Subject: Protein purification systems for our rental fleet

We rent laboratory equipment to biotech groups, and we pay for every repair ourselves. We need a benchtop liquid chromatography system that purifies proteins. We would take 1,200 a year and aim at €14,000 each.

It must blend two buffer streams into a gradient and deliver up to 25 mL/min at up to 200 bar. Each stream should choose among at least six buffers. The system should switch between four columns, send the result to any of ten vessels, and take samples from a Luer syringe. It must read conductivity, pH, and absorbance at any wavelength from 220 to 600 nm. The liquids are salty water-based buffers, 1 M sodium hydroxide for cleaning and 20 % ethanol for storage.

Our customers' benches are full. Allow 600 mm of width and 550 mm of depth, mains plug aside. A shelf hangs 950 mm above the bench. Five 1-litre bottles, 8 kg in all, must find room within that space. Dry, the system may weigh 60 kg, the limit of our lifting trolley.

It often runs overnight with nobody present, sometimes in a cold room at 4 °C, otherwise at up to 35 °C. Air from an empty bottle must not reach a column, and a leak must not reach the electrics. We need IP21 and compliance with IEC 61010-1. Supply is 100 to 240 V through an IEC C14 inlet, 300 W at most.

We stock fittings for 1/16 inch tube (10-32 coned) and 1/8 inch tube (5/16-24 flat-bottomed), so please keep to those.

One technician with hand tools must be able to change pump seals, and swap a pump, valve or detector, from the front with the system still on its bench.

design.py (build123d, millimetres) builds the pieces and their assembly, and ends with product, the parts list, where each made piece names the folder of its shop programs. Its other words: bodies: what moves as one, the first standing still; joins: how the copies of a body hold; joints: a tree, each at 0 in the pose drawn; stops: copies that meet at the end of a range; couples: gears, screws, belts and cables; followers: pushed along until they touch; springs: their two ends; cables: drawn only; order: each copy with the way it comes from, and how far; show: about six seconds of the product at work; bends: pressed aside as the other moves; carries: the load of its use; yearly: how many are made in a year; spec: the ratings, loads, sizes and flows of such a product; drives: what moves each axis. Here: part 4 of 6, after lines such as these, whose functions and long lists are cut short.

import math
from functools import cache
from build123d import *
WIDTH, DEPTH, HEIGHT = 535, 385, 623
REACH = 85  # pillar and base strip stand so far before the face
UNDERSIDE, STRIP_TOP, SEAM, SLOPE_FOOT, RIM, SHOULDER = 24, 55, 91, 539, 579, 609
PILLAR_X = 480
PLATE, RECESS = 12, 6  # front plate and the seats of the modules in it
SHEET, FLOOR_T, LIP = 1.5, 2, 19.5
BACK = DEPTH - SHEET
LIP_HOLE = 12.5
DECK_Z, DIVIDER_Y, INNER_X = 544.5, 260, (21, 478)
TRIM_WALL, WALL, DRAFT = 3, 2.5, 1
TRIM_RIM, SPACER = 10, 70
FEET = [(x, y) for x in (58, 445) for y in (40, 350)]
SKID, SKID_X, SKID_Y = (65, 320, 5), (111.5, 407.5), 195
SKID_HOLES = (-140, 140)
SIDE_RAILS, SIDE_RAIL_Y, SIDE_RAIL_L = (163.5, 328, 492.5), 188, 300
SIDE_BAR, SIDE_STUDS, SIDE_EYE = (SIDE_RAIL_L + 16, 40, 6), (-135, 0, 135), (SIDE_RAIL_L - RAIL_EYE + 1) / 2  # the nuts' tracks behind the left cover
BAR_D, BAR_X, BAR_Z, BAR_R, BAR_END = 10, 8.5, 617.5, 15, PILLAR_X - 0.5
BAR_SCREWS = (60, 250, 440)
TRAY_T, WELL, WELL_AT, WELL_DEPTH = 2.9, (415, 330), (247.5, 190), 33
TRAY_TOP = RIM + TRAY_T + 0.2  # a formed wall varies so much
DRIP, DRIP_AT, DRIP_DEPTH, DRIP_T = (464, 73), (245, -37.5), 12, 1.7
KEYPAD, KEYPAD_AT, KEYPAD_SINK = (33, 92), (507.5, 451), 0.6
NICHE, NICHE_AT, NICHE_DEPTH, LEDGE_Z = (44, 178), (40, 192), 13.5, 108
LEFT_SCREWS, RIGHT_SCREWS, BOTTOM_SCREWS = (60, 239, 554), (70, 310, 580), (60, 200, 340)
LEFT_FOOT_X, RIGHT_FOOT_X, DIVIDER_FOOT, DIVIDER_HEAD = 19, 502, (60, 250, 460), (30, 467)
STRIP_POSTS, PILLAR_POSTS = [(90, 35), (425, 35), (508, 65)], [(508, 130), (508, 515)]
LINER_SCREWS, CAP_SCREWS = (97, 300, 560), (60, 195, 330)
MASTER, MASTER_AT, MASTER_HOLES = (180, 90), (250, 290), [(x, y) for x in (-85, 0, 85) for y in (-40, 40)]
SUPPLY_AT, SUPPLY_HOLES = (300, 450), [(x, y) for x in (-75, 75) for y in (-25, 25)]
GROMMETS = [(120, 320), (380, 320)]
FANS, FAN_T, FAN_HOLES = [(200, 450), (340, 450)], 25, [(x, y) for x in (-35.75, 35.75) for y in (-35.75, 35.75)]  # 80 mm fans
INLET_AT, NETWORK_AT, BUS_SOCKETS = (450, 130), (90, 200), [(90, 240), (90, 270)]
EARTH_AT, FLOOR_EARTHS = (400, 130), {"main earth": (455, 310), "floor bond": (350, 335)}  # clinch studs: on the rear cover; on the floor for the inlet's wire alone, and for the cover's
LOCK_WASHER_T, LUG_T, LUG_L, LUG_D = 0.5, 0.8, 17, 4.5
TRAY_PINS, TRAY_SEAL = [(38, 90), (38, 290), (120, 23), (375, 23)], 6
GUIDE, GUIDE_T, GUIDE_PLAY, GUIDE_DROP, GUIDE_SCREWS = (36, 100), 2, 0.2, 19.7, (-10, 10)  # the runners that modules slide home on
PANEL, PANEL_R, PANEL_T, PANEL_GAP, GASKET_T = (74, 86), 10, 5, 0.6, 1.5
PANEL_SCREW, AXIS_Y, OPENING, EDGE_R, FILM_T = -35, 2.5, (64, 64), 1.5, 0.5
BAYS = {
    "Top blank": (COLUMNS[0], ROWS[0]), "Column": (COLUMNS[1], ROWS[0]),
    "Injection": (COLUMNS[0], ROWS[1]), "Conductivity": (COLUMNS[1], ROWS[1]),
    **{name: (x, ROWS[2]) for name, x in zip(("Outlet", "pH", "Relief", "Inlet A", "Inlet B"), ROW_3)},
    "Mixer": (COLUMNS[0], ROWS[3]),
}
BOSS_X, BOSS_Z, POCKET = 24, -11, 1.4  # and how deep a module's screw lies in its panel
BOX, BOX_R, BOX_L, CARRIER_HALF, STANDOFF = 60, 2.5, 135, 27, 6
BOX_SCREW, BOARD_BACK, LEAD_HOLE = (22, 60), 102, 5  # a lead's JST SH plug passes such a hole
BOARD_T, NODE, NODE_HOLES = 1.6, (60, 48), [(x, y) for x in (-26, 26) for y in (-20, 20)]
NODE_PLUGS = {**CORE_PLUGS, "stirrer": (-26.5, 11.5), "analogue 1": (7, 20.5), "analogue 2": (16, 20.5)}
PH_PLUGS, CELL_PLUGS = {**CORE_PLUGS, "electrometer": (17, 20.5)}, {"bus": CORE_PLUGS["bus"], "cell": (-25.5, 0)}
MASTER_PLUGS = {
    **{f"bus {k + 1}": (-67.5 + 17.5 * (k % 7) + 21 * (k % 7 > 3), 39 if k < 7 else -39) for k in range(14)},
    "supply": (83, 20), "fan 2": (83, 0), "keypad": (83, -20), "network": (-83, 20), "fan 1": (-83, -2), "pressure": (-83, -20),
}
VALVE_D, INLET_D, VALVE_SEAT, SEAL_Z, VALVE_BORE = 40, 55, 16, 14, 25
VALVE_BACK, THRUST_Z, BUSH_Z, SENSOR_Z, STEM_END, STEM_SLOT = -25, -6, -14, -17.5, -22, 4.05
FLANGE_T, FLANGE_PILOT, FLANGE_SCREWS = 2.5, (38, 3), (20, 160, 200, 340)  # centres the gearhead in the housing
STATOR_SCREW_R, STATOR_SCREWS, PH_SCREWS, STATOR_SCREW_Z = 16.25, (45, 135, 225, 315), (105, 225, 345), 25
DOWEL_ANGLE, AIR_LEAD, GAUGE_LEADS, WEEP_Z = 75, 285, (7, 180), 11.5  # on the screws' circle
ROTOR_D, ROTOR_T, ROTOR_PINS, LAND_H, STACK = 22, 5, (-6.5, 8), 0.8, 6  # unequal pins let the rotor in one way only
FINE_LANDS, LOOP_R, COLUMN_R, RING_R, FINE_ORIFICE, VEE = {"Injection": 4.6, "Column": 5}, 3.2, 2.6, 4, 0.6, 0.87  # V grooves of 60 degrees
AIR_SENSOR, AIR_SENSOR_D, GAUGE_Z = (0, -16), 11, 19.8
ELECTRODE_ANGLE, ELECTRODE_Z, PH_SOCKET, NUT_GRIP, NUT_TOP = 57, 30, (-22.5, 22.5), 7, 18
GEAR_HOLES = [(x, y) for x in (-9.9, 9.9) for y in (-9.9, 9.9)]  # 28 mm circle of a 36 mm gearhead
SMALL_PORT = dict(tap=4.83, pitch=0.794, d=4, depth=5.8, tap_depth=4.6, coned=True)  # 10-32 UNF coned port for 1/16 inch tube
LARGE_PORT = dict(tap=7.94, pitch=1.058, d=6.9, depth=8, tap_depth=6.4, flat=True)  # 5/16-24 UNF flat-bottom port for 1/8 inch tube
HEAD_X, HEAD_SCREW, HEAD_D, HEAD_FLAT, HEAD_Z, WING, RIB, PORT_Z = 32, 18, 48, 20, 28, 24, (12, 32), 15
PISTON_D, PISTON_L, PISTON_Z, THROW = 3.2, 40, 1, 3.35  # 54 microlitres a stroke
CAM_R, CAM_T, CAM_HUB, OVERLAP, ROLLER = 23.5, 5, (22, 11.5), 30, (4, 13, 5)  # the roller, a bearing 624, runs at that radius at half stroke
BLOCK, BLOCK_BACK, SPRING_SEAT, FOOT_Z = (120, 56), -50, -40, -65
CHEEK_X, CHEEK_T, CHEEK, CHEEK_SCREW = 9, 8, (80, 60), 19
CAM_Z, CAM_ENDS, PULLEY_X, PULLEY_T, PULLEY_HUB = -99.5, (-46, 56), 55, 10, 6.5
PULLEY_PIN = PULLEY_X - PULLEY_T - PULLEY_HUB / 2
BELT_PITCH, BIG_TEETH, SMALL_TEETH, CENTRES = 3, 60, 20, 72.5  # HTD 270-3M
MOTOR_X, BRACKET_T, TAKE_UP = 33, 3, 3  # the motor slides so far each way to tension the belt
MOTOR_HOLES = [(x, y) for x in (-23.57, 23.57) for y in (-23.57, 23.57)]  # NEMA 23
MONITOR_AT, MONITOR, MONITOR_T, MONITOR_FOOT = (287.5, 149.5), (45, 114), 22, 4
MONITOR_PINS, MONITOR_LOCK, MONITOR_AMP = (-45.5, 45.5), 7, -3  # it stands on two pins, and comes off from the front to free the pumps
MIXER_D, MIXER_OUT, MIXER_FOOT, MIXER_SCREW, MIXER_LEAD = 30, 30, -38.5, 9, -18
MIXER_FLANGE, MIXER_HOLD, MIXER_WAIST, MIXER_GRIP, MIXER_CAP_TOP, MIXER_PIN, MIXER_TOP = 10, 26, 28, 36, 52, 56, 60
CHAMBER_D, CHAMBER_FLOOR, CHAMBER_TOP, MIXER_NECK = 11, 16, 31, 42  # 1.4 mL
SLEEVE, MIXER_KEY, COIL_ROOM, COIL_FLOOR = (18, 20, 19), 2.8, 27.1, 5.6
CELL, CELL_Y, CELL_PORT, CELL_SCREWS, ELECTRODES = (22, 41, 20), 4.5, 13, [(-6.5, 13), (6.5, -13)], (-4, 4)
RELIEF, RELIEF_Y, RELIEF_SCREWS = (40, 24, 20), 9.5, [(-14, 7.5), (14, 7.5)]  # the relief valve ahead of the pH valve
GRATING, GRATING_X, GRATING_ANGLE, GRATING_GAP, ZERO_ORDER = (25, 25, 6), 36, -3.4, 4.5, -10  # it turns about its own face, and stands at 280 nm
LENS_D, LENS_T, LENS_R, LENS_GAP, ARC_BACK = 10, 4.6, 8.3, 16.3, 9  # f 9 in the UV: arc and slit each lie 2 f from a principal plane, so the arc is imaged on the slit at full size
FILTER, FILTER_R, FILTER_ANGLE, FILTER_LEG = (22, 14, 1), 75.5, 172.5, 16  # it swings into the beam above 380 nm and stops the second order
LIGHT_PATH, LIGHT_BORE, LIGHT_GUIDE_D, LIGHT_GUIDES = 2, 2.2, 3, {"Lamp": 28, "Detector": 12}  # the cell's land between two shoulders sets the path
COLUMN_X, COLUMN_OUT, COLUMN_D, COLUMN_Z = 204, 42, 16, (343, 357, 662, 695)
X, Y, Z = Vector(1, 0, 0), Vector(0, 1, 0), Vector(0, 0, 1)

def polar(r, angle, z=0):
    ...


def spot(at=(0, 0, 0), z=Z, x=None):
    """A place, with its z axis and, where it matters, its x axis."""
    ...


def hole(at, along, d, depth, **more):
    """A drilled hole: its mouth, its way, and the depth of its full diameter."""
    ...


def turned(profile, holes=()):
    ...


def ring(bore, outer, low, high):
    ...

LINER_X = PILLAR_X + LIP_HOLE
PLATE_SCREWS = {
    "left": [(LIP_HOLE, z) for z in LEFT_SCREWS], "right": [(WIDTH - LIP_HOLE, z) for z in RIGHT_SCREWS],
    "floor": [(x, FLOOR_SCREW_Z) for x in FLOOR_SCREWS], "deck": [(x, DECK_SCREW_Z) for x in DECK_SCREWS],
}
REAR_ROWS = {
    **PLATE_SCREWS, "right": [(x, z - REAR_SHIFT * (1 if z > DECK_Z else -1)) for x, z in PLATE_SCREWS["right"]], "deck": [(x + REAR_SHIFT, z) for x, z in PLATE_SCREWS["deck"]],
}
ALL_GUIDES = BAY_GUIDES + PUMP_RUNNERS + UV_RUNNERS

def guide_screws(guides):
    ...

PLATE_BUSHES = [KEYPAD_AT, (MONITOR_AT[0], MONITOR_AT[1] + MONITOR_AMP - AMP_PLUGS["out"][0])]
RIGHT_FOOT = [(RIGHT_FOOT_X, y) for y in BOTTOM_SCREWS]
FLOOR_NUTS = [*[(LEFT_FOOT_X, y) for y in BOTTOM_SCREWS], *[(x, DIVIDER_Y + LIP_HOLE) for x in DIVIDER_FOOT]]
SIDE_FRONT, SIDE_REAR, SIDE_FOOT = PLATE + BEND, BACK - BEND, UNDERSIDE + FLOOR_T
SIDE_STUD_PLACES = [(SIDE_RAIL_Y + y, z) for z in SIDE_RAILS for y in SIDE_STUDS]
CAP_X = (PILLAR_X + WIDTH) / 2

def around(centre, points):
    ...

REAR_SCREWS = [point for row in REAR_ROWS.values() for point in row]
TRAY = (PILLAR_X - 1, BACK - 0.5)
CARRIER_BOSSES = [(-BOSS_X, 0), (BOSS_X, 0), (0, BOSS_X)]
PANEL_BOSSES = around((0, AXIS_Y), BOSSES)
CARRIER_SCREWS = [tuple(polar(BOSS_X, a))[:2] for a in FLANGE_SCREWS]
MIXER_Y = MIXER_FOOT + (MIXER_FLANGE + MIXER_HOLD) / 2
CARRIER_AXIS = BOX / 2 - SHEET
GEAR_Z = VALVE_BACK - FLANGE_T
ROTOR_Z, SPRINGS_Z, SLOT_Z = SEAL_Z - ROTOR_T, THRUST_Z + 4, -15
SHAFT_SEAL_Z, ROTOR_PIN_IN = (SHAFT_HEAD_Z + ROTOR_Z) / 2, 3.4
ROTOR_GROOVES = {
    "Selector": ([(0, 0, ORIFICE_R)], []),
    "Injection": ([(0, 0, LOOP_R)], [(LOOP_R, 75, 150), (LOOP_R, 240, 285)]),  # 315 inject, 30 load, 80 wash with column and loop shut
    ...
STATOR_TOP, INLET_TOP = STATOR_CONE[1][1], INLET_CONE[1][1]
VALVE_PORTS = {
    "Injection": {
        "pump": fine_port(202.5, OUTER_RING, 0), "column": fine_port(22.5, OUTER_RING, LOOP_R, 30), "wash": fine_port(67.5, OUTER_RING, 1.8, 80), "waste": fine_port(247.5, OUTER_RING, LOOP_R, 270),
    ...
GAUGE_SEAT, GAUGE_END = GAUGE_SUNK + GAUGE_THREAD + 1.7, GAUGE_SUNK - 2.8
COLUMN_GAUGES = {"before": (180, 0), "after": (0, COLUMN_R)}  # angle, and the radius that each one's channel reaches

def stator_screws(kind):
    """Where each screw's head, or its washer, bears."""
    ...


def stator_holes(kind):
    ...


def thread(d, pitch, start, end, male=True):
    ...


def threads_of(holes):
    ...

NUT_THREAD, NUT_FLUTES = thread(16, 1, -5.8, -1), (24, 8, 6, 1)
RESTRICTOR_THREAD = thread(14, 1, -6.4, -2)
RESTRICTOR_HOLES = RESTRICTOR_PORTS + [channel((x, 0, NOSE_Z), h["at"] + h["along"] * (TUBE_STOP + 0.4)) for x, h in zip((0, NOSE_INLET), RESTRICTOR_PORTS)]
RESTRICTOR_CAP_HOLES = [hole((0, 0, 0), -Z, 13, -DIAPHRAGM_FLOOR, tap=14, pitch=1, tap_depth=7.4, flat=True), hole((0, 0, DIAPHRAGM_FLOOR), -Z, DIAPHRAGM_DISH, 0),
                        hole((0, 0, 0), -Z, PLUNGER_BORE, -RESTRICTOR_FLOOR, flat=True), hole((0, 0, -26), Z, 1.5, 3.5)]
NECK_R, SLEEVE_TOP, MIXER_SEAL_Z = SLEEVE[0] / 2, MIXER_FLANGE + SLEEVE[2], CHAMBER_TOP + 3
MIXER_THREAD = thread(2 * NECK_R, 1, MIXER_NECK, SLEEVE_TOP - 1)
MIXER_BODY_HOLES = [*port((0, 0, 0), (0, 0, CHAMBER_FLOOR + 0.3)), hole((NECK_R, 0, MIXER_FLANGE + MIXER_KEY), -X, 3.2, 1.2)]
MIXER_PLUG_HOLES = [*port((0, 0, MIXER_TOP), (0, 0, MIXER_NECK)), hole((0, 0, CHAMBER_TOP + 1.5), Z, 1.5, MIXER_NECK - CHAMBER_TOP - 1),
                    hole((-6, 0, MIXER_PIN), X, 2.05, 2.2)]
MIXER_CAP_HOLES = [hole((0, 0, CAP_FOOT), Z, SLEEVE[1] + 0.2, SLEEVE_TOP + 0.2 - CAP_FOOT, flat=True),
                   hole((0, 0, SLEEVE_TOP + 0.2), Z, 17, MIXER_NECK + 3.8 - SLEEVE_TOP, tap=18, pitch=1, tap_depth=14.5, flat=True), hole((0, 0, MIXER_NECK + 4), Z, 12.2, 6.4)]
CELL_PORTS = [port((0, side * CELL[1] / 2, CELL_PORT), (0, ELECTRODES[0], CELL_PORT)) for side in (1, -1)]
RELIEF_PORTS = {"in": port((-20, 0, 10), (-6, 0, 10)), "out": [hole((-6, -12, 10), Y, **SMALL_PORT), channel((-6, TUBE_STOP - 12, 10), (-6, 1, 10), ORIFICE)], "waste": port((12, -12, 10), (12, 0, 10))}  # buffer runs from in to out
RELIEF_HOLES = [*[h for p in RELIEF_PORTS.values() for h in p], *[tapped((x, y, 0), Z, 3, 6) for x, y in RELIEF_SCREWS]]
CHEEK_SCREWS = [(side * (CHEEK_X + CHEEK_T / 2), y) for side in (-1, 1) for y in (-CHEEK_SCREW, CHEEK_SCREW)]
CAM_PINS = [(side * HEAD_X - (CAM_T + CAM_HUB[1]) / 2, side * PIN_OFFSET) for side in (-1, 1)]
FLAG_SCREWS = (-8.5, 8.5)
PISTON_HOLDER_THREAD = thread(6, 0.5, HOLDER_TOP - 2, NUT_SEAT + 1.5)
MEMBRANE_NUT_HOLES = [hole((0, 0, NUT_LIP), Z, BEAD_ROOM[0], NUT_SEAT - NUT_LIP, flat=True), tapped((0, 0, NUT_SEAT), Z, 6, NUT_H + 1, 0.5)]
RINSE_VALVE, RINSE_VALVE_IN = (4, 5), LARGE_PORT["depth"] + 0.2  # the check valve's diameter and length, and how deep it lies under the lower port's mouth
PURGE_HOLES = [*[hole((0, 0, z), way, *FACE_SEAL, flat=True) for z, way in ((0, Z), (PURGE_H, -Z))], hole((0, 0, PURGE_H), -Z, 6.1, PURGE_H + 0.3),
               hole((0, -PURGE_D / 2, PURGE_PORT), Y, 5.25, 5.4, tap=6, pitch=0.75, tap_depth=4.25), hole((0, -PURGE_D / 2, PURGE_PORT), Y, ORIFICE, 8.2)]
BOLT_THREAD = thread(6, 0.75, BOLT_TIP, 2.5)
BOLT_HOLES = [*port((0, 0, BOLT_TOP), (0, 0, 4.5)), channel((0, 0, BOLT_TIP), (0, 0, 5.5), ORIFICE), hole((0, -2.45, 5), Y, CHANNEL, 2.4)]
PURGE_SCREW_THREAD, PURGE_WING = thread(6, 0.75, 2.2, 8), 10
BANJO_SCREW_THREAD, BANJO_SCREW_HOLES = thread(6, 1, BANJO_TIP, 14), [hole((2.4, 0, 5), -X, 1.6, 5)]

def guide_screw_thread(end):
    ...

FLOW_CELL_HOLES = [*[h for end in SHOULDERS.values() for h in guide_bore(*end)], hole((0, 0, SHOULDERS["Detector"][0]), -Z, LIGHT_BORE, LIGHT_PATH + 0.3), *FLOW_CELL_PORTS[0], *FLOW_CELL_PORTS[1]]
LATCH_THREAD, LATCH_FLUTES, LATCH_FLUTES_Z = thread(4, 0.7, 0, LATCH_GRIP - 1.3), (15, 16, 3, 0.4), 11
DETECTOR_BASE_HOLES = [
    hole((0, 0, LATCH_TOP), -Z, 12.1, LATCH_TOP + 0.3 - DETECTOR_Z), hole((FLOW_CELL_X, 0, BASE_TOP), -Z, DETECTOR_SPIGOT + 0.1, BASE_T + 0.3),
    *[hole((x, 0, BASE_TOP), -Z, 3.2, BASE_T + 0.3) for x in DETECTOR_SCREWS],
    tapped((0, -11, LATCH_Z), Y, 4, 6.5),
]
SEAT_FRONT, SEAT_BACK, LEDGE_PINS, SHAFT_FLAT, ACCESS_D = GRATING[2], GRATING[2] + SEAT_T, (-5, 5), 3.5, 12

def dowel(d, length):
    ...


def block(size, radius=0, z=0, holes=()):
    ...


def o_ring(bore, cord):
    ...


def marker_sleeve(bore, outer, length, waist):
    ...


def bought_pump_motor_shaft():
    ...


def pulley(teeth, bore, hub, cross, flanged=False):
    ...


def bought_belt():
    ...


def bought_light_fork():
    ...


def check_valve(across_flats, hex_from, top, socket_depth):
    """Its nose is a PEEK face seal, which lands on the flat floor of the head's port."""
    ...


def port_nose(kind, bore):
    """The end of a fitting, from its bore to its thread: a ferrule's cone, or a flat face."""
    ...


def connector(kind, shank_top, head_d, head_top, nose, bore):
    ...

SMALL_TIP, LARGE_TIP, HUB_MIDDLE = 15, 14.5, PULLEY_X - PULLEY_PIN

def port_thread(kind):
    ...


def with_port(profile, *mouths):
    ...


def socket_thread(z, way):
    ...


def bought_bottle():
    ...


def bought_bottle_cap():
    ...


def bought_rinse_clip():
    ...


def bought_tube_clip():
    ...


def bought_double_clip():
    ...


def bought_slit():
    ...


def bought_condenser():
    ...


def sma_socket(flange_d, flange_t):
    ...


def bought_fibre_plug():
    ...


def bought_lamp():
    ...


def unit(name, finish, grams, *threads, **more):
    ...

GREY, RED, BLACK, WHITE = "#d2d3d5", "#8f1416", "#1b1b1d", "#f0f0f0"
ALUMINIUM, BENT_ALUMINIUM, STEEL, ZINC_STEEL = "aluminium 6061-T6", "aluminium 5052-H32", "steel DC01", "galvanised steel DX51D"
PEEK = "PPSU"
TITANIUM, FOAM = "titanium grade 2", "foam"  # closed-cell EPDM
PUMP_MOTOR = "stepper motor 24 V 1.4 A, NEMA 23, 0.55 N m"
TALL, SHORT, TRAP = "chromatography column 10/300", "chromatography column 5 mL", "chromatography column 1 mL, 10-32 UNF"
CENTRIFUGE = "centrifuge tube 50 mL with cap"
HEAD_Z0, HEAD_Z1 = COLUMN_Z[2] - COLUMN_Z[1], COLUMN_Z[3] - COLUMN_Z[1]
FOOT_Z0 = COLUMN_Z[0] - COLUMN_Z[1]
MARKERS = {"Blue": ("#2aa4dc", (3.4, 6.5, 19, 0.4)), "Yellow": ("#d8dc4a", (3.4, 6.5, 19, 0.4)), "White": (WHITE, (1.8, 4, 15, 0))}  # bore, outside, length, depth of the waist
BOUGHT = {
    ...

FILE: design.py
    "Pump motor shaft": (unit(PUMP_MOTOR, "steel", 10), bought_pump_motor_shaft),
    "Cam pulley": (unit("toothed pulley HTD 3M, 60 teeth, bore 12", "aluminium", 70), lambda: pulley(BIG_TEETH, 12.03, 26, hole((0, 13, HUB_MIDDLE), -Y, 3, 27))),
    "Motor pulley": (unit("flanged toothed pulley HTD 3M, 20 teeth, bore 6.35", "aluminium", 10, thread(3, 0.5, (9, 0, HUB_MIDDLE), (3, 0, HUB_MIDDLE), False)),
                     lambda: pulley(SMALL_TEETH, 6.35, 18, hole((9, 0, HUB_MIDDLE), -X, 3, 7), True)),
    "Belt": (unit("toothed belt HTD 270-3M-9", "black rubber", 6, material="rubber"), bought_belt),
    "Shaft bearing inner": ({"bought": "BEARING 6901"}, lambda: turned(ring(12, 15.8, 0, 6))),
    "Shaft bearing outer": ({"bought": "BEARING 6901"}, lambda: turned(ring(15.9, 24, 0, 6))),
    "Cam roller": ({"bought": "BEARING 624"}, lambda: turned(ring(*ROLLER[:2], 0, ROLLER[2]))),
    "Roller pin": ({"bought": "ISO2338 4x12"}, lambda: dowel(ROLLER[0], 12)),
    "Cam spacer": (unit("spacer ring 12 x 15 x 12.5", "steel", 6), lambda: turned(ring(12.1, 15, 0, HEAD_X - CAM_T / 2 - CHEEK_X - CHEEK_T))),
    "Shim": (unit("spacer ring 12 x 15 x 1", "steel", 0.5), lambda: turned(ring(12.1, 15, 0, 1))),
    "Cam pin": ({"bought": "ISO2338 3x20"}, lambda: dowel(3, 20)),
    "Rod bush": (unit("sintered bronze bush 12 x 16 x 12", "bronze", 7), lambda: turned(ring(12.02, 16.04, 0, 12))),
    "Piston": (unit("polished sapphire rod 3.2 x 40", "clear", 1.3, material="glass"), lambda: dowel(PISTON_D, PISTON_L)),
    "Piston seal": (unit("spring-loaded UHMW-PE piston seal 3.2 x 7 x 3, 25 MPa", "white plastic", 0.1, material="HDPE"),
                    lambda: turned([(PISTON_D / 2 + 0.01, 0), (3.5, 0), (3.5, 3), (3, 3), (3, 1.2), (2.1, 1.2), (2.1, 3), (PISTON_D / 2 + 0.01, 3)])),
    "Light fork": (unit("slotted optical switch 5 V", f"{BLACK} plastic", 2), bought_light_fork),
    "Inlet check valve": (unit("ruby ball check valve M10 x 1 with face seal, inlet", "stainless steel", 14, thread(10, 1, 0.5, -7.5), thread(6, 1, 16, 9.5, False)), lambda: check_valve(12.2, 10, 16, 6.5)),
    "Outlet check valve": (unit("ruby ball check valve M10 x 1 with face seal, outlet", f"{BLACK} plastic", 5, thread(10, 1, 0.5, -7.5), thread(6, 0.75, 6, -1, False)), lambda: check_valve(15, 0.5, 6, 7)),
    "Purge seal": ({"bought": "ORING 6.5x1", "material": "rubber FKM"}, lambda: o_ring(6.5, 1)),
    "Rinse check valve": (unit("press-in ball check valve 4 x 5", "white plastic", 0.1), lambda: turned(ring(1.5, RINSE_VALVE[0] + 0.04, -RINSE_VALVE[1], 0))),
    "Relief valve": (unit("PEEK relief valve 4 bar with flow-through inlet, 10-32 UNF, below 5 bar at 50 mL/min", f"{BLACK} plastic", 25, *threads_of(RELIEF_HOLES)), lambda: block(RELIEF, 2, holes=RELIEF_HOLES)),
    "Connector": (unit("PEEK fingertight connector 10-32 UNF for 1/16 inch tube", f"{BLACK} plastic", 1, port_thread(SMALL_PORT)), lambda: connector(SMALL_PORT, 4, 10.5, 12, 3, 1.6)),
    "Inlet connector": (unit("tubing connector 5/16-24 UNF for 1/8 inch tube", f"{BLACK} plastic", 1.5, port_thread(LARGE_PORT)), lambda: connector(LARGE_PORT, 5, 11.5, 14, 0.5, 3.2)),
    "Xenon lamp": (unit(f"xenon flash lamp module 24 V 5 W with trigger input, arc {ARC_BACK} mm behind its face", f"{BLACK} paint", 300), bought_lamp),
    "Grating": (unit("concave holographic grating 25 x 25, 1200 lines a mm", "chrome", 9), lambda: block(GRATING)),
    "Fibre socket": (unit("SMA 905 fibre socket", "stainless steel", 4, thread(6.35, 0.706, 0, -9), thread(6.35, 0.706, 14, 7)), lambda: sma_socket(9, 3)),
    "Fibre plug": (unit("SMA 905 plug with boot, on a Y bundle of 100 micron silica fibres, NA 0.22, that bends to a radius of 30", "stainless steel", 5, thread(6.35, 0.706, 9, 14, False)), bought_fibre_plug),
    **{f"{end} light guide": (unit(f"fused silica rod with fluorine-doped cladding, NA 0.22, {LIGHT_GUIDE_D} x {length}", "clear", round(length / 60, 1), material="glass"),
                              lambda length=length: turned(ring(0, LIGHT_GUIDE_D, 0, length))) for end, length in LIGHT_GUIDES.items()},
    "Guide seal": ({"bought": "ORING 3x1", "material": "rubber FKM"}, lambda: o_ring(LIGHT_GUIDE_D, 1)),
    "Reference photodiode": (unit("UV photodiode in an SMA 905 receptacle", "stainless steel", 6, thread(6.35, 0.706, 0, -9), thread(6.35, 0.706, 14, 8)), lambda: sma_socket(10, 8)),
    "Condenser": (unit("biconvex fused silica lens 10 mm, f 9 at 250 nm", "clear", 0.5, material="glass"), bought_condenser),
    "Entrance slit": (unit("mounted air slit 0.5 x 2, 8 mm", "blackened steel", 0.4), bought_slit),
    "Bench plug": (unit("blanking plug 12 mm", f"{BLACK} plastic", 0.5, material="TPE"), lambda: turned([(0, -5), (ACCESS_D / 2 + 0.05, -5), (ACCESS_D / 2 + 0.05, 0), (7.5, 0), (7.5, 1), (0, 1)])),
    "Order filter": (unit("long-pass filter 360 nm, 22 x 14 x 1", "clear", 0.8, material="glass"), lambda: block(FILTER)),
    "Home sensor": (unit("inductive switch 5 V, M5 x 12 barrel, reach 0.8 mm", "stainless steel", 2, thread(5, 0.8, 0, 12)), lambda: turned(ring(0, 5, 0, 12))),
    "Photodiode": (unit("UV photodiode TO-8", "stainless steel", 2), lambda: turned(ring(0, 15, 0, 6))),
    "Lever pin": ({"bought": "ISO2338 3x18", "finish": "stainless steel"}, lambda: dowel(3, 18)),
    "Tube clip": (unit("self-adhesive tube clip", "white plastic", 0.3), bought_tube_clip),
    "Double tube clip": (unit("self-adhesive clip for two tubes", "white plastic", 0.6), bought_double_clip),
    **{f"{name} marker": (unit(f"tube marker sleeve, {name.lower()}", f"{colour} plastic", 0.1), lambda size=size: marker_sleeve(*size))
       for name, (colour, size) in MARKERS.items()},
    "Rinse clip": (unit("self-adhesive spring clip 28 mm", "white plastic", 1, material="PA6", flexible=True), bought_rinse_clip),
    "Rinse tube": (unit(CENTRIFUGE, "clear", 11, material="PP"), lambda: turned([(0, 0), (2.5, 0), (14, 16), (14, 123), (13, 123), (13, 16.4), (2, 1), (0, 1)])),
    "Rinse tube cap": (unit(CENTRIFUGE, "white plastic", 3), lambda: turned([(14, 109), (17.5, 109), (17.5, 124), (16.5, 125), (6, 125), (6, 123), (14, 123)])),
    "Column tube": (unit(TALL, "#f2f2f6 plastic", 70, prop=True), lambda: turned(ring(0, COLUMN_D, 0, HEAD_Z0))),
    "Column head": (unit(TALL, "#c4322b plastic", 20, prop=True), lambda: turned([(0, HEAD_Z0), (14, HEAD_Z0), (15, HEAD_Z1 - 1), (14, HEAD_Z1), (4, HEAD_Z1 + 2), (4, HEAD_Z1 + 5), (0, HEAD_Z1 + 5)])),
    "Column foot": (unit(TALL, f"{BLACK} plastic", 10, prop=True), lambda: turned([(0, FOOT_Z0 - 4), (3.5, FOOT_Z0 - 4), (3.5, FOOT_Z0), (12, FOOT_Z0), (12.5, 0), (0, 0)])),
    "Column fitting": (unit(TALL, f"{BLACK} plastic", 1, prop=True), lambda: turned([(0.8, 0), (2.4, 0), (2.4, 4), (5, 5), (5, 12), (2.8, 12), (2.7, SMALL_TIP), (0.8, SMALL_TIP)])),
    "Short column": (unit(SHORT, f"{WHITE} plastic", 14, prop=True), lambda: turned([(0, 0), (9, 0), (9.5, 0.5), (9.5, 64), (0, 64)])),
    "Short column cap": (unit(SHORT, "#d2322b plastic", 4, prop=True), lambda: turned([(0, 64), (10.5, 64), (10.5, 75), (9.5, 76), (0, 76)])),
    "Short column plug": (unit(SHORT, f"{BLACK} plastic", 1, prop=True), lambda: turned([(0, 76), (2.4, 76), (2.4, 79), (3.7, 80), (3.7, 89), (0, 89)])),
    "Small column": (unit(TRAP, f"{WHITE} plastic", 4, port_thread(SMALL_PORT)),
                     lambda: turned([*port_nose(SMALL_PORT, 0), (2.415, 4), (5.2, 6), (5.2, 33), (0, 33)])),
    "Small column cap": (unit(TRAP, "#d2322b plastic", 1, socket_thread(50, -1)), lambda: with_port([(0, 33), (6.7, 33), (6.7, 45), (4, 46), (4, 50), (0, 50)], (50, -1))),
    "Bottle": (unit("laboratory bottle 1 L, GL45", "clear", 560, material="glass", prop=True), bought_bottle),
    "Bottle cap": (unit("laboratory bottle 1 L, GL45", "#26262a plastic", 12, prop=True), bought_bottle_cap),
}


GREY_PAINT, GREY_PLASTIC, BLACK_PLASTIC, BLACK_ANODISED = f"{GREY} paint", f"{GREY} plastic", f"{BLACK} plastic", "black anodised"
MADE = {
    "Front plate": (ALUMINIUM, GREY_PAINT), "Floor": (STEEL, "zinc steel"), "Skid": (ALUMINIUM, BLACK_ANODISED), "Left cover": (STEEL, GREY_PAINT), "Side rail": (ALUMINIUM, "aluminium"),
    "Right cover": (STEEL, GREY_PAINT), "Rear cover": (STEEL, f"{WHITE} paint"), "Divider": (ZINC_STEEL, "zinc steel"), "Deck": (STEEL, f"{WHITE} paint"),
    "Bottle tray": ("PP", f"{WHITE} plastic"), "Drip tray": ("PP", f"{WHITE} plastic"), "Tray rail": ("aluminium 6061-T4", f"{RED} paint"),
    "Pillar": ("ABS", f"{RED} plastic"), "Base strip": ("ABS", f"{RED} plastic"), "Top cap": ("ABS", f"{RED} plastic"), "Liner": (BENT_ALUMINIUM, GREY_PAINT), "Rinse niche": ("ABS", GREY_PLASTIC), "Tube channel": ("ABS", GREY_PLASTIC),
    "Blank panel": ("ABS", GREY_PLASTIC), "Relief panel": ("ABS", GREY_PLASTIC), "Valve panel": ("ABS", GREY_PLASTIC), "pH panel": ("ABS", GREY_PLASTIC), "Cell panel": ("ABS", GREY_PLASTIC), "Mixer panel": ("ABS", BLACK_PLASTIC),
    "Mixer film": ("PET", f"{WHITE} plastic"), "Gasket": (FOAM, "black rubber"), "Pump gasket": (FOAM, "black rubber"), "UV gasket": (FOAM, "black rubber"),
    "Carrier": (ZINC_STEEL, "zinc steel"), "Module box": ("aluminium 6063-T6", "aluminium"),
    "Bay guide": (ZINC_STEEL, "zinc steel"), "Gear flange": (ALUMINIUM, "aluminium"),
    **{f"{name} board": ("FR4", "green plastic") for name in ("Node", "pH", "Pump", "Conductivity", "UV", "Master", "Amplifier")},
    "Valve housing": (ALUMINIUM, BLACK_ANODISED), "Valve shaft": ("stainless steel 420", "stainless steel"),
    **{f"{kind} rotor": (PEEK, "#4a4238 plastic") for kind in ROTOR_GROOVES}, **{f"{kind} stator": (PEEK, BLACK_PLASTIC) for kind in VALVE_PORTS},
    "Electrode nut": (PEEK, BLACK_PLASTIC), "Restrictor head": (PEEK, BLACK_PLASTIC), "Restrictor cap": (PEEK, BLACK_PLASTIC), "Restrictor plunger": ("stainless steel 303", "stainless steel"),
    "Restrictor membrane": ("rubber EPDM", "black rubber"), "Restrictor spring": ("stainless steel 304", "stainless steel"), "Return spring": ("spring steel", "steel"), "Lever spring": ("stainless steel 304", "stainless steel"),
    "Mixer body": (PEEK, BLACK_PLASTIC), "Mixer plug": (PEEK, BLACK_PLASTIC), "Mixer cap": (PEEK, BLACK_PLASTIC), "Mixer holder": (ALUMINIUM, BLACK_ANODISED),
    "Mixer sleeve": ("stainless steel 316", "stainless steel"),
    "Conductivity cell": (PEEK, BLACK_PLASTIC), "Cell electrode": (TITANIUM, "stainless steel"), "Cell cover": ("ABS", "#dededf plastic"),
    "Pump panel": (ALUMINIUM, GREY_PAINT), "Pump block": (ALUMINIUM, "aluminium"), "Pump cheek": (ALUMINIUM, "aluminium"), "Motor bracket": (ZINC_STEEL, "zinc steel"),
    "Camshaft": ("alloy steel 42CrMo4", "steel"), "Pump cam": ("alloy steel 42CrMo4", "steel"), "Piston holder": ("stainless steel 316", "stainless steel"), "Membrane nut": ("stainless steel 316", "stainless steel"),
    "Purge bolt": (TITANIUM, f"{BLACK} paint"),
    "Push rod": ("case-hardening steel 16MnCr5", "steel"), "Flag": (ZINC_STEEL, "zinc steel"), "Pump box": (ZINC_STEEL, "zinc steel"), "Collar": (ALUMINIUM, BLACK_ANODISED),
    "Rinse housing": (PEEK, BLACK_PLASTIC), "Rinse membrane": ("rubber EPDM", "black rubber"), "Backing ring": (PEEK, "#c8b89a plastic"), "Pump head": (TITANIUM, "stainless steel"),
    "Purge body": (PEEK, BLACK_PLASTIC), "Purge screw": (PEEK, BLACK_PLASTIC), "Banjo": ("PP", "white plastic"), "Banjo screw": (PEEK, "white plastic"), "Inlet tee": ("PP", "white plastic"), "Inlet arm": ("PP", "white plastic"),
    "Monitor base": (ALUMINIUM, BLACK_ANODISED), "Gauge head": (PEEK, BLACK_PLASTIC), "Junction": (PEEK, BLACK_PLASTIC), "Junction cap": (ALUMINIUM, BLACK_ANODISED),
    "Junction membrane": ("rubber EPDM", "black rubber"), "Junction plunger": ("stainless steel 303", "stainless steel"), "Junction spring": ("stainless steel 304", "stainless steel"),
    "UV panel": (ALUMINIUM, GREY_PAINT), "Flow cell": (PEEK, BLACK_PLASTIC), **{f"{end} guide screw": (PEEK, BLACK_PLASTIC) for end in LIGHT_GUIDES},
    "Detector post": (ALUMINIUM, BLACK_ANODISED), "Detector latch": ("stainless steel 303", "stainless steel"),
    "Detector base": (ALUMINIUM, BLACK_ANODISED), "Detector cover": ("ABS", BLACK_PLASTIC), "Optical bench": (ALUMINIUM, BLACK_ANODISED), "Bench lid": (BENT_ALUMINIUM, BLACK_ANODISED),
    "Grating holder": (ALUMINIUM, BLACK_ANODISED), "Filter arm": (STEEL, "blackened steel"), "Grating spring": ("spring steel", "steel"), "UV hood": (ZINC_STEEL, "zinc steel"),
    "Clamp body": ("PA6-GF30", BLACK_PLASTIC), "Clamp lever": ("PA6-GF30", BLACK_PLASTIC), "Column holder": ("ABS", BLACK_PLASTIC), "Holder bracket": ("stainless steel 304", "stainless steel"),
}

PLANNED_THREADS = {
    "pH stator": threads_of(stator_holes("pH")), "Electrode nut": [NUT_THREAD], "Restrictor head": [RESTRICTOR_THREAD, *threads_of(RESTRICTOR_HOLES)], "Restrictor cap": threads_of(RESTRICTOR_CAP_HOLES),
    "Mixer body": [MIXER_THREAD, *threads_of(MIXER_BODY_HOLES)], "Mixer cap": threads_of(MIXER_CAP_HOLES), "Purge body": threads_of(PURGE_HOLES), "Purge bolt": [BOLT_THREAD, *threads_of(BOLT_HOLES)], "Purge screw": [PURGE_SCREW_THREAD],
    "Piston holder": [PISTON_HOLDER_THREAD], "Membrane nut": threads_of(MEMBRANE_NUT_HOLES), "Flow cell": threads_of(FLOW_CELL_HOLES),
    **{f"{end} guide screw": [guide_screw_thread(end)] for end in LIGHT_GUIDES},
    "Banjo screw": [BANJO_SCREW_THREAD], "Detector latch": [LATCH_THREAD], "Detector base": threads_of(DETECTOR_BASE_HOLES),
}


# ======================================================================== Assembly
PLACES, BODIES, JOINS, JOINTS, DRIVES = {}, {"frame": []}, [], [], []
COUPLES, FOLLOWERS, SPRINGS, STOPS, BENDS, TERMINALS = [], [], [], [], [], {}
FACE = spot(z=-Y)


def face(x, z):
    return FACE * Pos(x, z)


def rounded(vector):
    return [round(v, 4) + 0.0 for v in vector]


def copy(piece, place, body=None):
    PLACES.setdefault(piece, []).append(place)
    name = f"{piece}-{len(PLACES[piece])}"
    if body:
        BODIES.setdefault(body, []).append(name)
    return name


class Stage:
    """One stage of the assembly: the steps that build it, with places and ways given in its own frame."""

    def __init__(self, frame=Location()):
        self.frame, self.steps = frame, []

    def at(self, *point):
        return (self.frame * Pos(*point)).position

    def way(self, direction):
        return (self.at(Vector(direction)) - self.at(0, 0, 0)).normalized()

    def inside(self, place):
        """The same stage, seen from another frame."""
        stage = Stage(self.frame * place)
        stage.steps = self.steps
        return stage

    def aside(self, place=Location()):
        return Stage(self.frame * place)

    def step(self, names, way, travel, **more):
        move = {"from": rounded(self.way(way)), "travel": travel} if self.steps and not more else more
        self.steps.append({"put": names, **move})

    def put(self, piece, *places, way=Z, travel=40, body=None, join=None, **more):
        names = [copy(piece, self.frame * p, body) for p in places or [Location()]]
        JOINS.extend([name, *join] for name in names if join)
        self.step(names, way, travel, **more)
        return names[0] if len(names) == 1 else names

    def unit(self, *parts, way=Z, travel=40):
        """The parts (piece, place, body) of one bought unit."""
        names = [copy(piece, self.frame * place, *body) for piece, place, *body in parts]
        self.step(names, way, travel)
        return names

    def screws(self, piece, points, way=Z, body=None, locked_in=None):
        """points: where the heads bear. way: from the work to the head. locked_in: the copy that thread locker holds them in."""
        length = float(piece.rpartition("x")[2])
        return self.put(piece, *[spot(p, way) for p in points], way=way, travel=length + 1, body=body, join=locked_in and (locked_in, "glue"))

    def take(self, name, stage, way=Z, travel=60):
        self.steps.append({"group": name, "steps": stage.steps})
        self.steps.append({"put": ["@" + name], **({"from": rounded(self.way(way)), "travel": travel} if len(self.steps) > 1 else {})})

    def terminal(self, name, point, out=Z, body="frame"):
        TERMINALS[name] = (body, self.at(Vector(point)), self.way(out))

    def joint(self, name, kind, point, axis, **more):
        JOINTS.append({"name": name, "type": kind, "on": "frame", "moves": name, "at": rounded(self.at(Vector(point))), "axis": rounded(self.way(axis)), **more})

    def connect(self, name, mouth, body=None):
        """Screws a tube connector into a port."""
        small, out = mouth["tap"] == SMALL_PORT["tap"], -mouth["along"]
        connector = self.put("Connector" if small else "Inlet connector", spot(mouth["at"], out), way=out, travel=12, body=body)
        self.terminal(name, mouth["at"] + out * (SMALL_TIP if small else LARGE_TIP), out, body or "frame")
        return connector

    def board(self, name, piece, holes, plugs, sheet=None, reach=7):
        """Screws a board down at the origin: on standoffs pressed into a sheet, or else on bosses."""
        if sheet:
            self.put("Standoff", *[Pos(x, y, -STANDOFF) for x, y in holes], way=-Z, travel=8, join=(sheet, "press"))
        self.put(piece, travel=25)
        self.put("Button screw M3x6", *[Pos(x, y, BOARD_T) for x, y in holes], travel=reach)
        for plug, (x, y) in plugs.items():
            self.terminal(f"{name} {plug}", (x, y, BOARD_T + 2))


def at_height(points, z):
    return [(x, y, z) for x, y in points]


def gearmotor(stage, name, wall, body, turned_by, piece="Gearmotor"):
    """Screws a gearmotor to the back of a wall. The stage's origin is the gearhead's face."""
    motor = stage.unit((piece, Location()), (f"{piece} shaft", Rot(0, 0, turned_by), body), way=-Z, travel=20)
    stage.screws("Button screw M3x8", at_height(GEAR_HOLES, wall))
    stage.terminal(f"{name} coils", (0, 12, -66), -Z)
    DRIVES.append({"joint": body, "by": motor, "rated": 3, "peak": 5, "speed": 90, "brake": False})


def module_back(module, name, z, screw_piece, screws, board="Node board", plugs=NODE_PLUGS, drive=None):
    """Carrier, board and box of a standard module. drive: the body that a valve's gearmotor turns, and its angle."""
    back = module.aside(Pos(0, AXIS_Y, z))
    level = back.inside(spot((0, -CARRIER_AXIS, 0), Y))
    carrier = level.put("Carrier")
    level.put("Small clinch nut", Pos(*BOX_SCREW, SHEET), travel=5, join=(carrier, "press"))
    if drive:  # the gearhead passes the carrier's hole, and is screwed to its flange in front of that
        back.put("Gear flange", Pos(0, 0, -z), travel=10)
        gearmotor(back, name, FLANGE_T, *drive)
    level.inside(spot((0, BOARD_BACK, STANDOFF), Z, Y)).board(name, board, NODE_HOLES, plugs, carrier)
    module.take(f"{name} carrier", back, -Z, 70)
    module.screws(screw_piece, at_height(around((0, AXIS_Y), screws), z - SHEET), -Z)
    module.put("Module box", Pos(0, AXIS_Y, z), way=-Z, travel=BOX_L + 2)
    module.screws("Button screw M3x5", [(BOX_SCREW[0], AXIS_Y - BOX / 2, z - BOX_SCREW[1])], -Y)


def install(name, module, gasket_piece, gasket_y, screws, travel):
    bay = CABINET.inside(module.frame)
    bay.put(gasket_piece, Pos(0, gasket_y, -RECESS), travel=10)
    bay.take(f"{name} module", module, Z, travel)
    bay.screws("Button screw M4x10", [(0, y, -POCKET) for y in screws])
    return bay


def rear_nuts(stage, row, sheet, t=SHEET):
    stage.put("Clinch nut", *[spot((x, BACK - t, z), -Y) for x, z in REAR_ROWS[row]], way=-Y, travel=5, join=(sheet, "press"))


def fix(row, travel=9):
    """Screws a sheet to the back of the front plate."""
    CABINET.put("Button screw M4x8", *[spot((x, PLATE + SHEET, z), Y) for x, z in PLATE_SCREWS[row]], way=Y, travel=travel)


def earth_stud(stage, name, sheet, t):
    """A clinch stud in a bare spot of a sheet, with one wire's lug between two toothed washers. The wire leaves along x."""
    stage.put("Earth stud", way=-Z, travel=13, join=(sheet, "press"))
    for piece, height in (("Toothed washer", LOCK_WASHER_T), ("Ring lug", LUG_T), ("Toothed washer", LOCK_WASHER_T), ("Lock nut", 0)):
        stage.put(piece, Pos(0, 0, t), travel=12)
        if piece == "Ring lug":
            stage.terminal(name, (LUG_L, 0, t + LUG_D / 2), X)
        t += height


def build_frame():
    main = CABINET
    floor = main.put("Floor", Pos(0, 0, UNDERSIDE))
    main.put("Foot nut", *[Pos(x, y, SIDE_FOOT) for x, y in FEET], travel=10, join=(floor, "weld"))
    main.put("Clinch nut", *[spot((x, y, UNDERSIDE), -Z) for x, y in FLOOR_NUTS], way=-Z, travel=5, join=(floor, "press"))
    rear_nuts(main, "floor", floor, FLOOR_T)
    main.put("Skid", *[Pos(x, SKID_Y, UNDERSIDE - SKID[2]) for x in SKID_X], way=-Z, travel=10)
    main.screws("Button screw M4x6", [(x, SKID_Y + y, SIDE_FOOT) for x in SKID_X for y in SKID_HOLES])
    main.put("Foot", *[Pos(x, y, 0) for x, y in FEET], way=-Z, travel=20)
    for name, at in FLOOR_EARTHS.items():
        earth_stud(main.inside(spot((*at, UNDERSIDE), Z, -X)), name, floor, FLOOR_T)
    front = main.inside(FACE)
    plate = front.put("Front plate", travel=20)
    front.put("Plate bush", *[Pos(p) for p in PLATE_BUSHES], travel=14, join=(plate, "glue"))
    front.screws("Button screw M4x8", at_height(PLATE_SCREWS["floor"], -PLATE - FLOOR_T), -Z)

    left = main.aside()
    cover = left.put("Left cover", spot(z=X, x=Y))
    left.put("Rail stud", *[spot((0, y, z), X) for y, z in SIDE_STUD_PLACES], way=-X, travel=13, join=(cover, "press"))
    left.put("Side rail", *[spot((0, SIDE_RAIL_Y, z), -X, Y) for z in SIDE_RAILS], way=X, travel=25)
    left.put("Small nut", *[spot((SHEET + SIDE_BAR[2], y, z), X) for y, z in SIDE_STUD_PLACES], way=X, travel=6)
    rear_nuts(left, "left", cover)
    main.take("left side", left, -X, 30)
    fix("left")
    main.screws("Button screw M4x6", [(LEFT_FOOT_X, y, SIDE_FOOT + SHEET) for y in BOTTOM_SCREWS])

    strip = main.aside(FACE)
    spacers(strip, strip.put("Base strip"), STRIP_POSTS)
    main.take("base strip", strip, -Y, 20)
    front.screws("Button screw M4x20", [(x, z, -PLATE - FLOOR_T * (x < PILLAR_X)) for x, z in STRIP_POSTS], -Z)
    drip = main.put("Drip tray", spot((*DRIP_AT, STRIP_POSTS[0][1] + 3.5 + DRIP_T + DRIP_DEPTH), -Z), travel=60)
    JOINS.extend([drip, f"Spacer-{k}", "rests"] for k in (1, 2))
    side = main.aside(spot((PILLAR_X + SHEET, 0, 0), -X, -Y))
    liner = side.put("Liner")
    niche = side.put("Rinse niche", spot((*NICHE_AT, 0), -Z), way=-Z, travel=25, join=(liner, "glue"))
    main.take("liner", side, Z, 60)
    front.screws("Button screw M4x8", [(LINER_X, z, SHEET) for z in LINER_SCREWS])
    main.put("Tube channel", spot((PILLAR_X + SHEET, 0, 0), X, Y), way=X, travel=20, join=(liner, "glue"))
    pillar = main.aside(FACE)
    shell = pillar.put("Pillar")
    spacers(pillar, shell, PILLAR_POSTS)
    pad = pillar.inside(Pos(*KEYPAD_AT, REACH - KEYPAD_SINK))
    keys = pad.unit(("Keypad", Location()), *[("Key", Pos(0, y, 1.6)) for y in (13, -16)], *[("Light bar", Pos(0, y, 1.6)) for y in (32, -36)], travel=5)
    JOINS.append([keys[0], shell, "glue"])
    pad.terminal("keypad", (0, 0, 0), -Z)
    main.take("pillar", pillar, -Y, 90)
    front.screws("Button screw M4x20", at_height(PILLAR_POSTS, -PLATE), -Z)
    front.put("Monitor pin", *[Pos(MONITOR_AT[0], MONITOR_AT[1] + y, -PLATE) for y in MONITOR_PINS], travel=14, join=(plate, "press"))
    front.put("Bay guide", *[spot((x, z, -PLATE), -Y, -X) for x, z in ALL_GUIDES], way=-Z, travel=GUIDE[1])
    front.put("Button screw M4x8", *[spot((x, z, -PLATE - GUIDE_T), -Z) for x, z in guide_screws(ALL_GUIDES)], way=-Z, travel=GUIDE[1] + 10)
    return plate, niche


SEAL_FOOT = TRAY_TOP - TRAY_T + 0.2 - TRAY_SEAL  # the tray's rim lies on the seals' lips, which keep spills from the mains parts


def build_back():
    main = CABINET
    wall = main.aside(spot((0, DIVIDER_Y + SHEET, 0), -Y))
    divider = wall.put("Divider")
    wall.put("Small clinch nut", *[spot((x, DECK_Z - SHEET, SHEET - LIP_HOLE), -Y) for x in DIVIDER_HEAD], way=-Y, travel=5, join=(divider, "press"))
    master = wall.inside(spot((*MASTER_AT, SHEET - STANDOFF), -Z))  # it faces the rear cover
    master.board("master", "Master board", MASTER_HOLES, MASTER_PLUGS, divider)
    master.terminal("master network", (-MASTER[0] / 2, MASTER_PLUGS["network"][1], 9), -X)
    wall.put("Grommet", *[Pos(p) for p in GROMMETS], travel=8, join=(divider, "snap"))
    wall.put("Power supply", spot((*SUPPLY_AT, 0), -Z), way=-Z, travel=10)
    wall.screws("Button screw M4x6", at_height(around(SUPPLY_AT, SUPPLY_HOLES), SHEET))
    for name, z in (("mains", 30), ("24 V", -30)):
        wall.terminal(f"supply {name}", (SUPPLY_AT[0] + 107.5, SUPPLY_AT[1] + z, -15), X)
    main.take("divider", wall, Z, 600)
    main.screws("Button screw M4x6", [(x, DIVIDER_Y + LIP_HOLE, SIDE_FOOT + SHEET) for x in DIVIDER_FOOT])
    top = main.aside()
    deck = top.put("Deck", Pos(0, 0, DECK_Z))
    rear_nuts(top, "deck", deck)
    top.put("Tray pin", *[Pos(x, y, DECK_Z) for x, y in TRAY_PINS], way=-Z, travel=13, join=(deck, "press"))
    top.put("Side tray seal", Pos(INNER_X[1] + SHEET - TRAY_SEAL / 2, (SIDE_FRONT + BACK - TRAY_SEAL) / 2, SEAL_FOOT), way=-X, travel=10, join=(deck, "glue"))
    main.take("deck", top, Z, 100)
    fix("deck", DEPTH)
    main.screws("Button screw M3x5", [(x, DIVIDER_Y + LIP_HOLE, DECK_Z + SHEET) for x in DIVIDER_HEAD])

    right = main.aside()
    cover = right.put("Right cover", spot((WIDTH - SHEET, 0, 0), X, Y))
    rear_nuts(right, "right", cover)
    right.put("Clinch nut", *[Pos(x, y, SIDE_FOOT + SHEET) for x, y in RIGHT_FOOT], travel=5, join=(cover, "press"))
    right.put("Top cap", Pos(0, 0, SHOULDER), travel=10)
    right.screws("Tapping screw 2.9x9.5", [(CAP_X, y, SHOULDER - SHEET) for y in CAP_SCREWS], -Z)
    main.take("right side", right, X, 60)
    fix("right", DEPTH)
    main.screws("Button screw M4x8", at_height(RIGHT_FOOT, UNDERSIDE), -Z)


def spacers(stage, shell, points):
    stage.put("Insert", *[spot((x, y, SPACER), -Z) for x, y in points], way=-Z, travel=8, join=(shell, "press"))  # melted in
    stage.put("Spacer", *[Pos(p) for p in points], way=-Z, travel=8)


def close_cabinet():
    tray = CABINET.put("Bottle tray", spot((TRAY[0] / 2, TRAY[1] / 2, TRAY_TOP), -Z), travel=80, join=("Deck-1", "rests"))
    rear = CABINET.aside(spot((0, DEPTH, 0), -Y))
    cover = rear.put("Rear cover")
    rear.put("Tray rail", Pos(0, 0, SHEET + BAR_D / 2), travel=15)
    rear.screws("Button screw M3x6", [(x, BAR_Z, 0) for x in BAR_SCREWS], -Z)
    for k, at in enumerate(FANS):
        rear.put("Fan", Pos(*at, SHEET), travel=10)
        rear.screws("Button screw M4x35", at_height(around(at, FAN_HOLES), 0), -Z)
        rear.put("Lock nut", *[Pos(x, y, SHEET + FAN_T) for x, y in around(at, FAN_HOLES)], travel=10)
        rear.terminal(f"fan {k + 1}", (at[0], at[1] - 40, 14), -Y)
    sockets = [("Mains inlet", "inlet", INLET_AT, 30), ("Network socket", "network", NETWORK_AT, 28), *[("Bus socket", f"socket {k + 1}", at, 12) for k, at in enumerate(BUS_SOCKETS)]]
    for piece, name, at, depth in sockets:
        rear.put(piece, spot((*at, 0), -Z), way=-Z, travel=depth + 2, join=(cover, "snap"))
        rear.terminal(name, (*at, depth))
    rear.put("Inlet boot", spot((*INLET_AT, 0), -Z), travel=26, join=("Mains inlet-1", "press"))
    rear.put("Rear tray seal", spot(((LIP + PILLAR_X) / 2, SEAL_FOOT, SHEET + TRAY_SEAL / 2), Y), travel=10, join=(cover, "glue"))
    rear.terminal("inlet earth", (INLET_AT[0], INLET_AT[1] - 16, 30))
    earth_stud(rear.inside(spot((*EARTH_AT, 0), Z, Y)), "rear bond", cover, SHEET)
    CABINET.take("rear cover", rear, Y, 40)
    CABINET.inside(rear.frame).screws("Button screw M4x6", at_height(REAR_SCREWS, 0), -Z)
    return tray


def build_valve(name, kind, rotor_kind, turned_by):
    body, module, fine = f"{name} valve", Stage(face(*BAYS[name])), kind in FINE_LANDS
    valve, moving = module.inside(Pos(0, AXIS_Y)), Rot(0, 0, turned_by)
    housing = valve.put("Valve housing")
    valve.put("Valve bush", Pos(0, 0, BUSH_Z), travel=30, join=(housing, "press"))
    valve.put("Valve pin", Pos(polar(STATOR_SCREW_R, DOWEL_ANGLE, VALVE_SEAT - 4)), travel=8, join=(housing, "press"))
    valve.unit(("Thrust washer", Pos(0, 0, THRUST_Z)), ("Thrust cage", Pos(0, 0, THRUST_Z), body), travel=25)
    valve.put("Strong disc springs" if fine else "Disc springs", Pos(0, 0, SPRINGS_Z), travel=20, body=body)
    spindle = valve.aside(moving)
    shaft = spindle.put("Valve shaft", body=body)
    spindle.put("Valve pin", *[Pos(x, 0, ROTOR_Z - ROTOR_PIN_IN) for x in ROTOR_PINS], travel=8, body=body, join=(shaft, "press"))
    spindle.put("Shaft seal", Pos(0, 0, SHAFT_SEAL_Z), travel=8, body=body)
    valve.take(f"{name} shaft", spindle, Z, 40)
    valve.put("Magnet ring", Pos(0, 0, SENSOR_Z - 2), way=-Z, travel=12, body=body, join=(shaft, "glue"))
    valve.put("Angle sensor", spot(polar(11, 45, SENSOR_Z), polar(1, 45)), way=polar(1, 45), travel=19, join=(housing, "glue"))  # thread locker
    valve.terminal(f"{name} angle", polar(30, 45, SENSOR_Z), polar(1, 45))
    if kind == "pH":
        cover = module.aside()
        cover.put("pH panel")
        jack = cover.inside(Pos(PH_SOCKET[0], PH_SOCKET[1] + AXIS_Y))
        jack.put("pH socket", travel=10)
        jack.put("Socket nut", spot((0, 0, -WALL), -Z), way=-Z, travel=12)
        jack.terminal("pH socket", (0, 0, 8))
        jack.terminal("pH socket back", (0, 0, -8), -Z)
        module.take("pH panel", cover, Z, 30)
    else:
        module.put("Valve panel", travel=30)
    module.screws("Tapping screw 2.9x22", at_height(PANEL_BOSSES, VALVE_BACK), -Z)
    valve.put(f"{rotor_kind} rotor", moving * Pos(0, 0, ROTOR_Z), travel=10, body=body)
    head = valve.put(f"{kind} stator", travel=10)
    if fine:
        valve.put("Stator washer", *[Pos(p) for p in stator_screws(kind)], travel=12)
    valve.screws("Cap screw M3x16" if kind in ("Injection", "Outlet", "Column") else "Cap screw M3x30", [p + Z * 0.5 * fine for p in stator_screws(kind)])
    if kind == "Inlet":
        valve.put("Air sensor", Pos(*AIR_SENSOR, INLET_TOP - 9), travel=12, join=(head, "glue"))
        valve.terminal(f"{name} air", polar(STATOR_SCREW_R, AIR_LEAD - 2, INLET_TOP - 9), -Z)
    for side, (angle, _) in COLUMN_GAUGES.items() if kind == "Column" else ():
        seat = valve.inside(spot(polar(VALVE_D / 2, angle, GAUGE_Z), polar(1, angle)))
        seat.put("Column gauge", travel=15)
        seat.put("Gauge plug", travel=3, join=(head, "press"))
        valve.terminal(f"gauge {side}", polar(VALVE_D / 2 - GAUGE_END, angle, GAUGE_Z), polar(1, angle) - Z)
    module_back(module, name, GEAR_Z, "Button screw M3x10", CARRIER_SCREWS, *(("pH board", PH_PLUGS) if kind == "pH" else ()), drive=(body, turned_by))
    valve.joint(body, "hinge", (0, 0, -9), Z)
    return install(name, module, "Gasket", 0, [PANEL_SCREW], 175).inside(Pos(0, AXIS_Y))


def build_blank(name):
    bay = CABINET.inside(face(*BAYS[name]))
    bay.put("Gasket", Pos(0, 0, -RECESS), travel=10)
    bay.put("Blank panel", travel=10)
    bay.screws("Button screw M4x10", [(0, PANEL_SCREW, -POCKET)])


def build_relief():
    module = Stage(face(*BAYS["Relief"]))
    module.put("Relief panel")
    module.put("Relief valve", Pos(0, RELIEF_Y), travel=10)
    module.screws("Button screw M3x8", at_height(around((0, RELIEF_Y), RELIEF_SCREWS), -WALL), -Z)
    bay = install("Relief", module, "Gasket", 0, [PANEL_SCREW], 20).inside(Pos(0, RELIEF_Y))
    for name, mouth in RELIEF_PORTS.items():
        bay.connect(f"relief {name}", mouth[0])


def build_conductivity():
    module = Stage(face(*BAYS["Conductivity"]))
    panel_copy = module.put("Cell panel")
    cell = module.aside(Pos(0, CELL_Y))
    body = cell.put("Conductivity cell")
    cell.put("Cell electrode", *[Pos(0, y) for y in ELECTRODES], way=-Z, travel=15, join=(body, "glue"))
    cell.put("Thermistor", Pos(4, 0), way=-Z, travel=15, join=(body, "glue"))
    for name, point in (("electrode 1", (0, ELECTRODES[0], -5)), ("electrode 2", (0, ELECTRODES[1], -5)), ("thermistor", (4, 0, -3))):
        cell.terminal(name, point, -Z)
    module.take("conductivity cell", cell, Z, 10)
    module.screws("Button screw M3x10", at_height(around((0, CELL_Y), CELL_SCREWS), -WALL), -Z)
    module.put("Cell cover", Pos(0, CELL_Y), travel=25, join=(panel_copy, "glue"))
    module_back(module, "Conductivity", BOSS_Z, "Tapping screw 2.9x9.5", CARRIER_BOSSES, "Conductivity board", CELL_PLUGS)
    bay = install("Conductivity", module, "Gasket", 0, [PANEL_SCREW], 150).inside(Pos(0, CELL_Y))
    for name, mouth in zip(("cell in", "cell out"), CELL_PORTS):
        bay.connect(name, mouth[0])


def build_mixer():
    module, upright = Stage(face(*BAYS["Mixer"])), spot((0, MIXER_FOOT, MIXER_OUT), Y)
    panel_copy = module.put("Mixer panel")
    module.put("Mixer film", travel=5, join=(panel_copy, "glue"))
    holder = module.inside(upright).put("Mixer holder", Pos(0, 0, MIXER_FLANGE), way=-Y, travel=10)
    module.screws("Button screw M3x10", [(x, MIXER_Y, -WALL) for x in (-MIXER_SCREW, MIXER_SCREW)], -Z)
    module.terminal("Mixer coils", (0, MIXER_LEAD, MIXER_OUT - COIL_ROOM / 2), -Z)
    stirrer = module.inside(upright).unit(("Stirrer coils", Pos(0, 0, MIXER_FLANGE + COIL_FLOOR)), ("Stirrer", Pos(0, 0, CHAMBER_FLOOR), "Mixer"), travel=32)
    JOINS.append([stirrer[0], holder, "glue"])
    module_back(module, "Mixer", BOSS_Z, "Tapping screw 2.9x9.5", CARRIER_BOSSES)
    mixer = install("Mixer", module, "Gasket", 0, [PANEL_SCREW], 150).inside(upright)
    chamber = mixer.aside()  # it hides the module's screw, so it comes last; the magnet, listed with its coils, is dropped in then
    body = chamber.put("Mixer body")
    chamber.put("Mixer sleeve", Pos(0, 0, MIXER_FLANGE), travel=35, join=(body, "glue"))
    mixer.take("mixer chamber", chamber, -Z, 35)
    mixer.screws("Set screw M3x6", [(NECK_R + 5, 0, MIXER_FLANGE + MIXER_KEY)], X, locked_in=holder)  # its tip keys the chamber and keeps it in
    plug = mixer.aside()
    plug_copy = plug.put("Mixer plug")
    plug.put("Mixer seal", Pos(0, 0, MIXER_SEAL_Z), way=-Z, travel=8)
    plug.put("Mixer filter", Pos(0, 0, CHAMBER_TOP), way=-Z, travel=5, join=(plug_copy, "press"))
    mixer.take("mixer plug", plug, Z, 15)
    mixer.put("Mixer cap", travel=36)
    mixer.put("Mixer pin", spot((-4, 0, MIXER_PIN), -X), way=-X, travel=5, join=(plug_copy, "glue"))  # the cap lifts the plug out by it
    mixer.connect("mixer in", MIXER_BODY_HOLES[0])
    mixer.connect("mixer out", MIXER_PLUG_HOLES[0])
    mixer.joint("Mixer", "hinge", (0, 0, CHAMBER_FLOOR + 2), Z, lifts_off=True)  # it lies loose in its chamber, and the field turns it
    DRIVES.append({"joint": "Mixer", "by": stirrer, "rated": 0.002, "peak": 0.004, "speed": 3600, "brake": False})

def build_cam_drive(pump, name):
    """Camshaft, cheeks, belt and motor. x lies along the camshaft."""
    cam, rotor_body, drive = f"Pump {name}", f"Pump {name} motor", pump.aside()
    across = lambda side, x, y=0, z=CAM_Z: spot((side * x, y, z), X * side, -Z)
    shaft = drive.put("Camshaft", across(1, 0), body=cam)
    outer_face, cams, cheeks = CHEEK_X + CHEEK_T, [], []
    for side in (-1, 1):
        out, cheek = X * side, pump.aside()
        cheek_copy = cheek.put("Pump cheek", across(side, CHEEK_X, 0, BLOCK_BACK))
        rings = cheek.unit(("Shaft bearing outer", across(side, outer_face - 6)), ("Shaft bearing inner", across(side, outer_face - 6), cam), way=out, travel=8)
        JOINS.extend([[rings[0], cheek_copy, "press"], [rings[1], shaft, "press"]])
        cheeks.append((cheek_copy, [(x, y) for x, y in CHEEK_SCREWS if x * side > 0]))
        drive.take(f"pump {name} cheek {side + 2}", cheek, out, 50)
        drive.put("Shim" if side > 0 else "Cam spacer", across(side, outer_face), way=out, travel=42, body=cam)
        cams.append(drive.put("Pump cam", spot((side * HEAD_X - CAM_T / 2, 0, CAM_Z), X, Z * side), way=out, travel=42, body=cam))
    drive.put("Cam pin", *[spot((x, -10, CAM_Z - off), Y) for x, off in CAM_PINS], way=Y, travel=25, body=cam, join=(shaft, "press"))
    drive.put("Flag", across(-1, -CAM_ENDS[0]), way=-X, travel=5, body=cam)
    drive.screws("Button screw M3x6", [(CAM_ENDS[0] - SHEET, 0, CAM_Z + z) for z in FLAG_SCREWS], -X, cam, cams[0])
    wheel = drive.put("Cam pulley", spot((PULLEY_X, 0, CAM_Z), -X, -Z), way=X, travel=20, body=cam)
    drive.put("Cam pin", spot((PULLEY_PIN, -10, CAM_Z), Y), way=Y, travel=28, body=cam, join=(shaft, "press"))
    drive.put("Motor bracket", across(1, MOTOR_X, 0, BLOCK_BACK - CHEEK[0]), way=-Z, travel=10)
    for cheek_copy, points in cheeks:
        drive.screws("Button screw M4x10", at_height(points, BLOCK_BACK - CHEEK[0] - BRACKET_T), -Z, locked_in=cheek_copy)
    motor_place = spot((MOTOR_X, 0, CAM_Z - CENTRES), X, Y)
    motor = pump.aside(motor_place)
    motor_copies = motor.unit(("Pump motor", Location()), ("Pump motor shaft", Location(), rotor_body))
    pinion = motor.put("Motor pulley", spot((0, 0, PULLEY_X - MOTOR_X), -Z), travel=22, body=rotor_body)
    motor.screws("Set screw M3x6", [(8.7, 0, PULLEY_PIN - MOTOR_X)], X, rotor_body, pinion)
    motor.terminal(f"{cam} coils", (28.5, 0, -30), X)
    drive.take(f"pump {name} motor", motor, -X, 30)
    mount = drive.inside(motor_place)
    mount.screws("Cap screw M4x16", at_height(MOTOR_HOLES, BRACKET_T))
    mount.put("Lock nut", *[spot(p, -Z) for p in at_height(MOTOR_HOLES, -5)], way=-Z, travel=10)
    belt = drive.put("Belt", across(1, PULLEY_X - PULLEY_T + 0.5), in_place="wound")  # looped over both pulleys with the motor slid forward
    pump.take(f"pump {name} drive", drive, -Z, 40)
    for cheek_copy, points in cheeks:
        pump.screws("Cap screw M4x50", at_height(points, -PANEL_T - 5), locked_in=cheek_copy)
    pump.joint(cam, "hinge", (0, 0, CAM_Z), X)
    pump.joint(rotor_body, "hinge", (MOTOR_X - 5, 0, CAM_Z - CENTRES), X)
    COUPLES.append({"follows": rotor_body, "drive": cam, "between": [pinion, wheel], "belt": belt})
    DRIVES.append({"joint": cam, "by": motor_copies, "rated": 0.85, "peak": 1.5, "speed": 1392, "brake": False})
    return cams
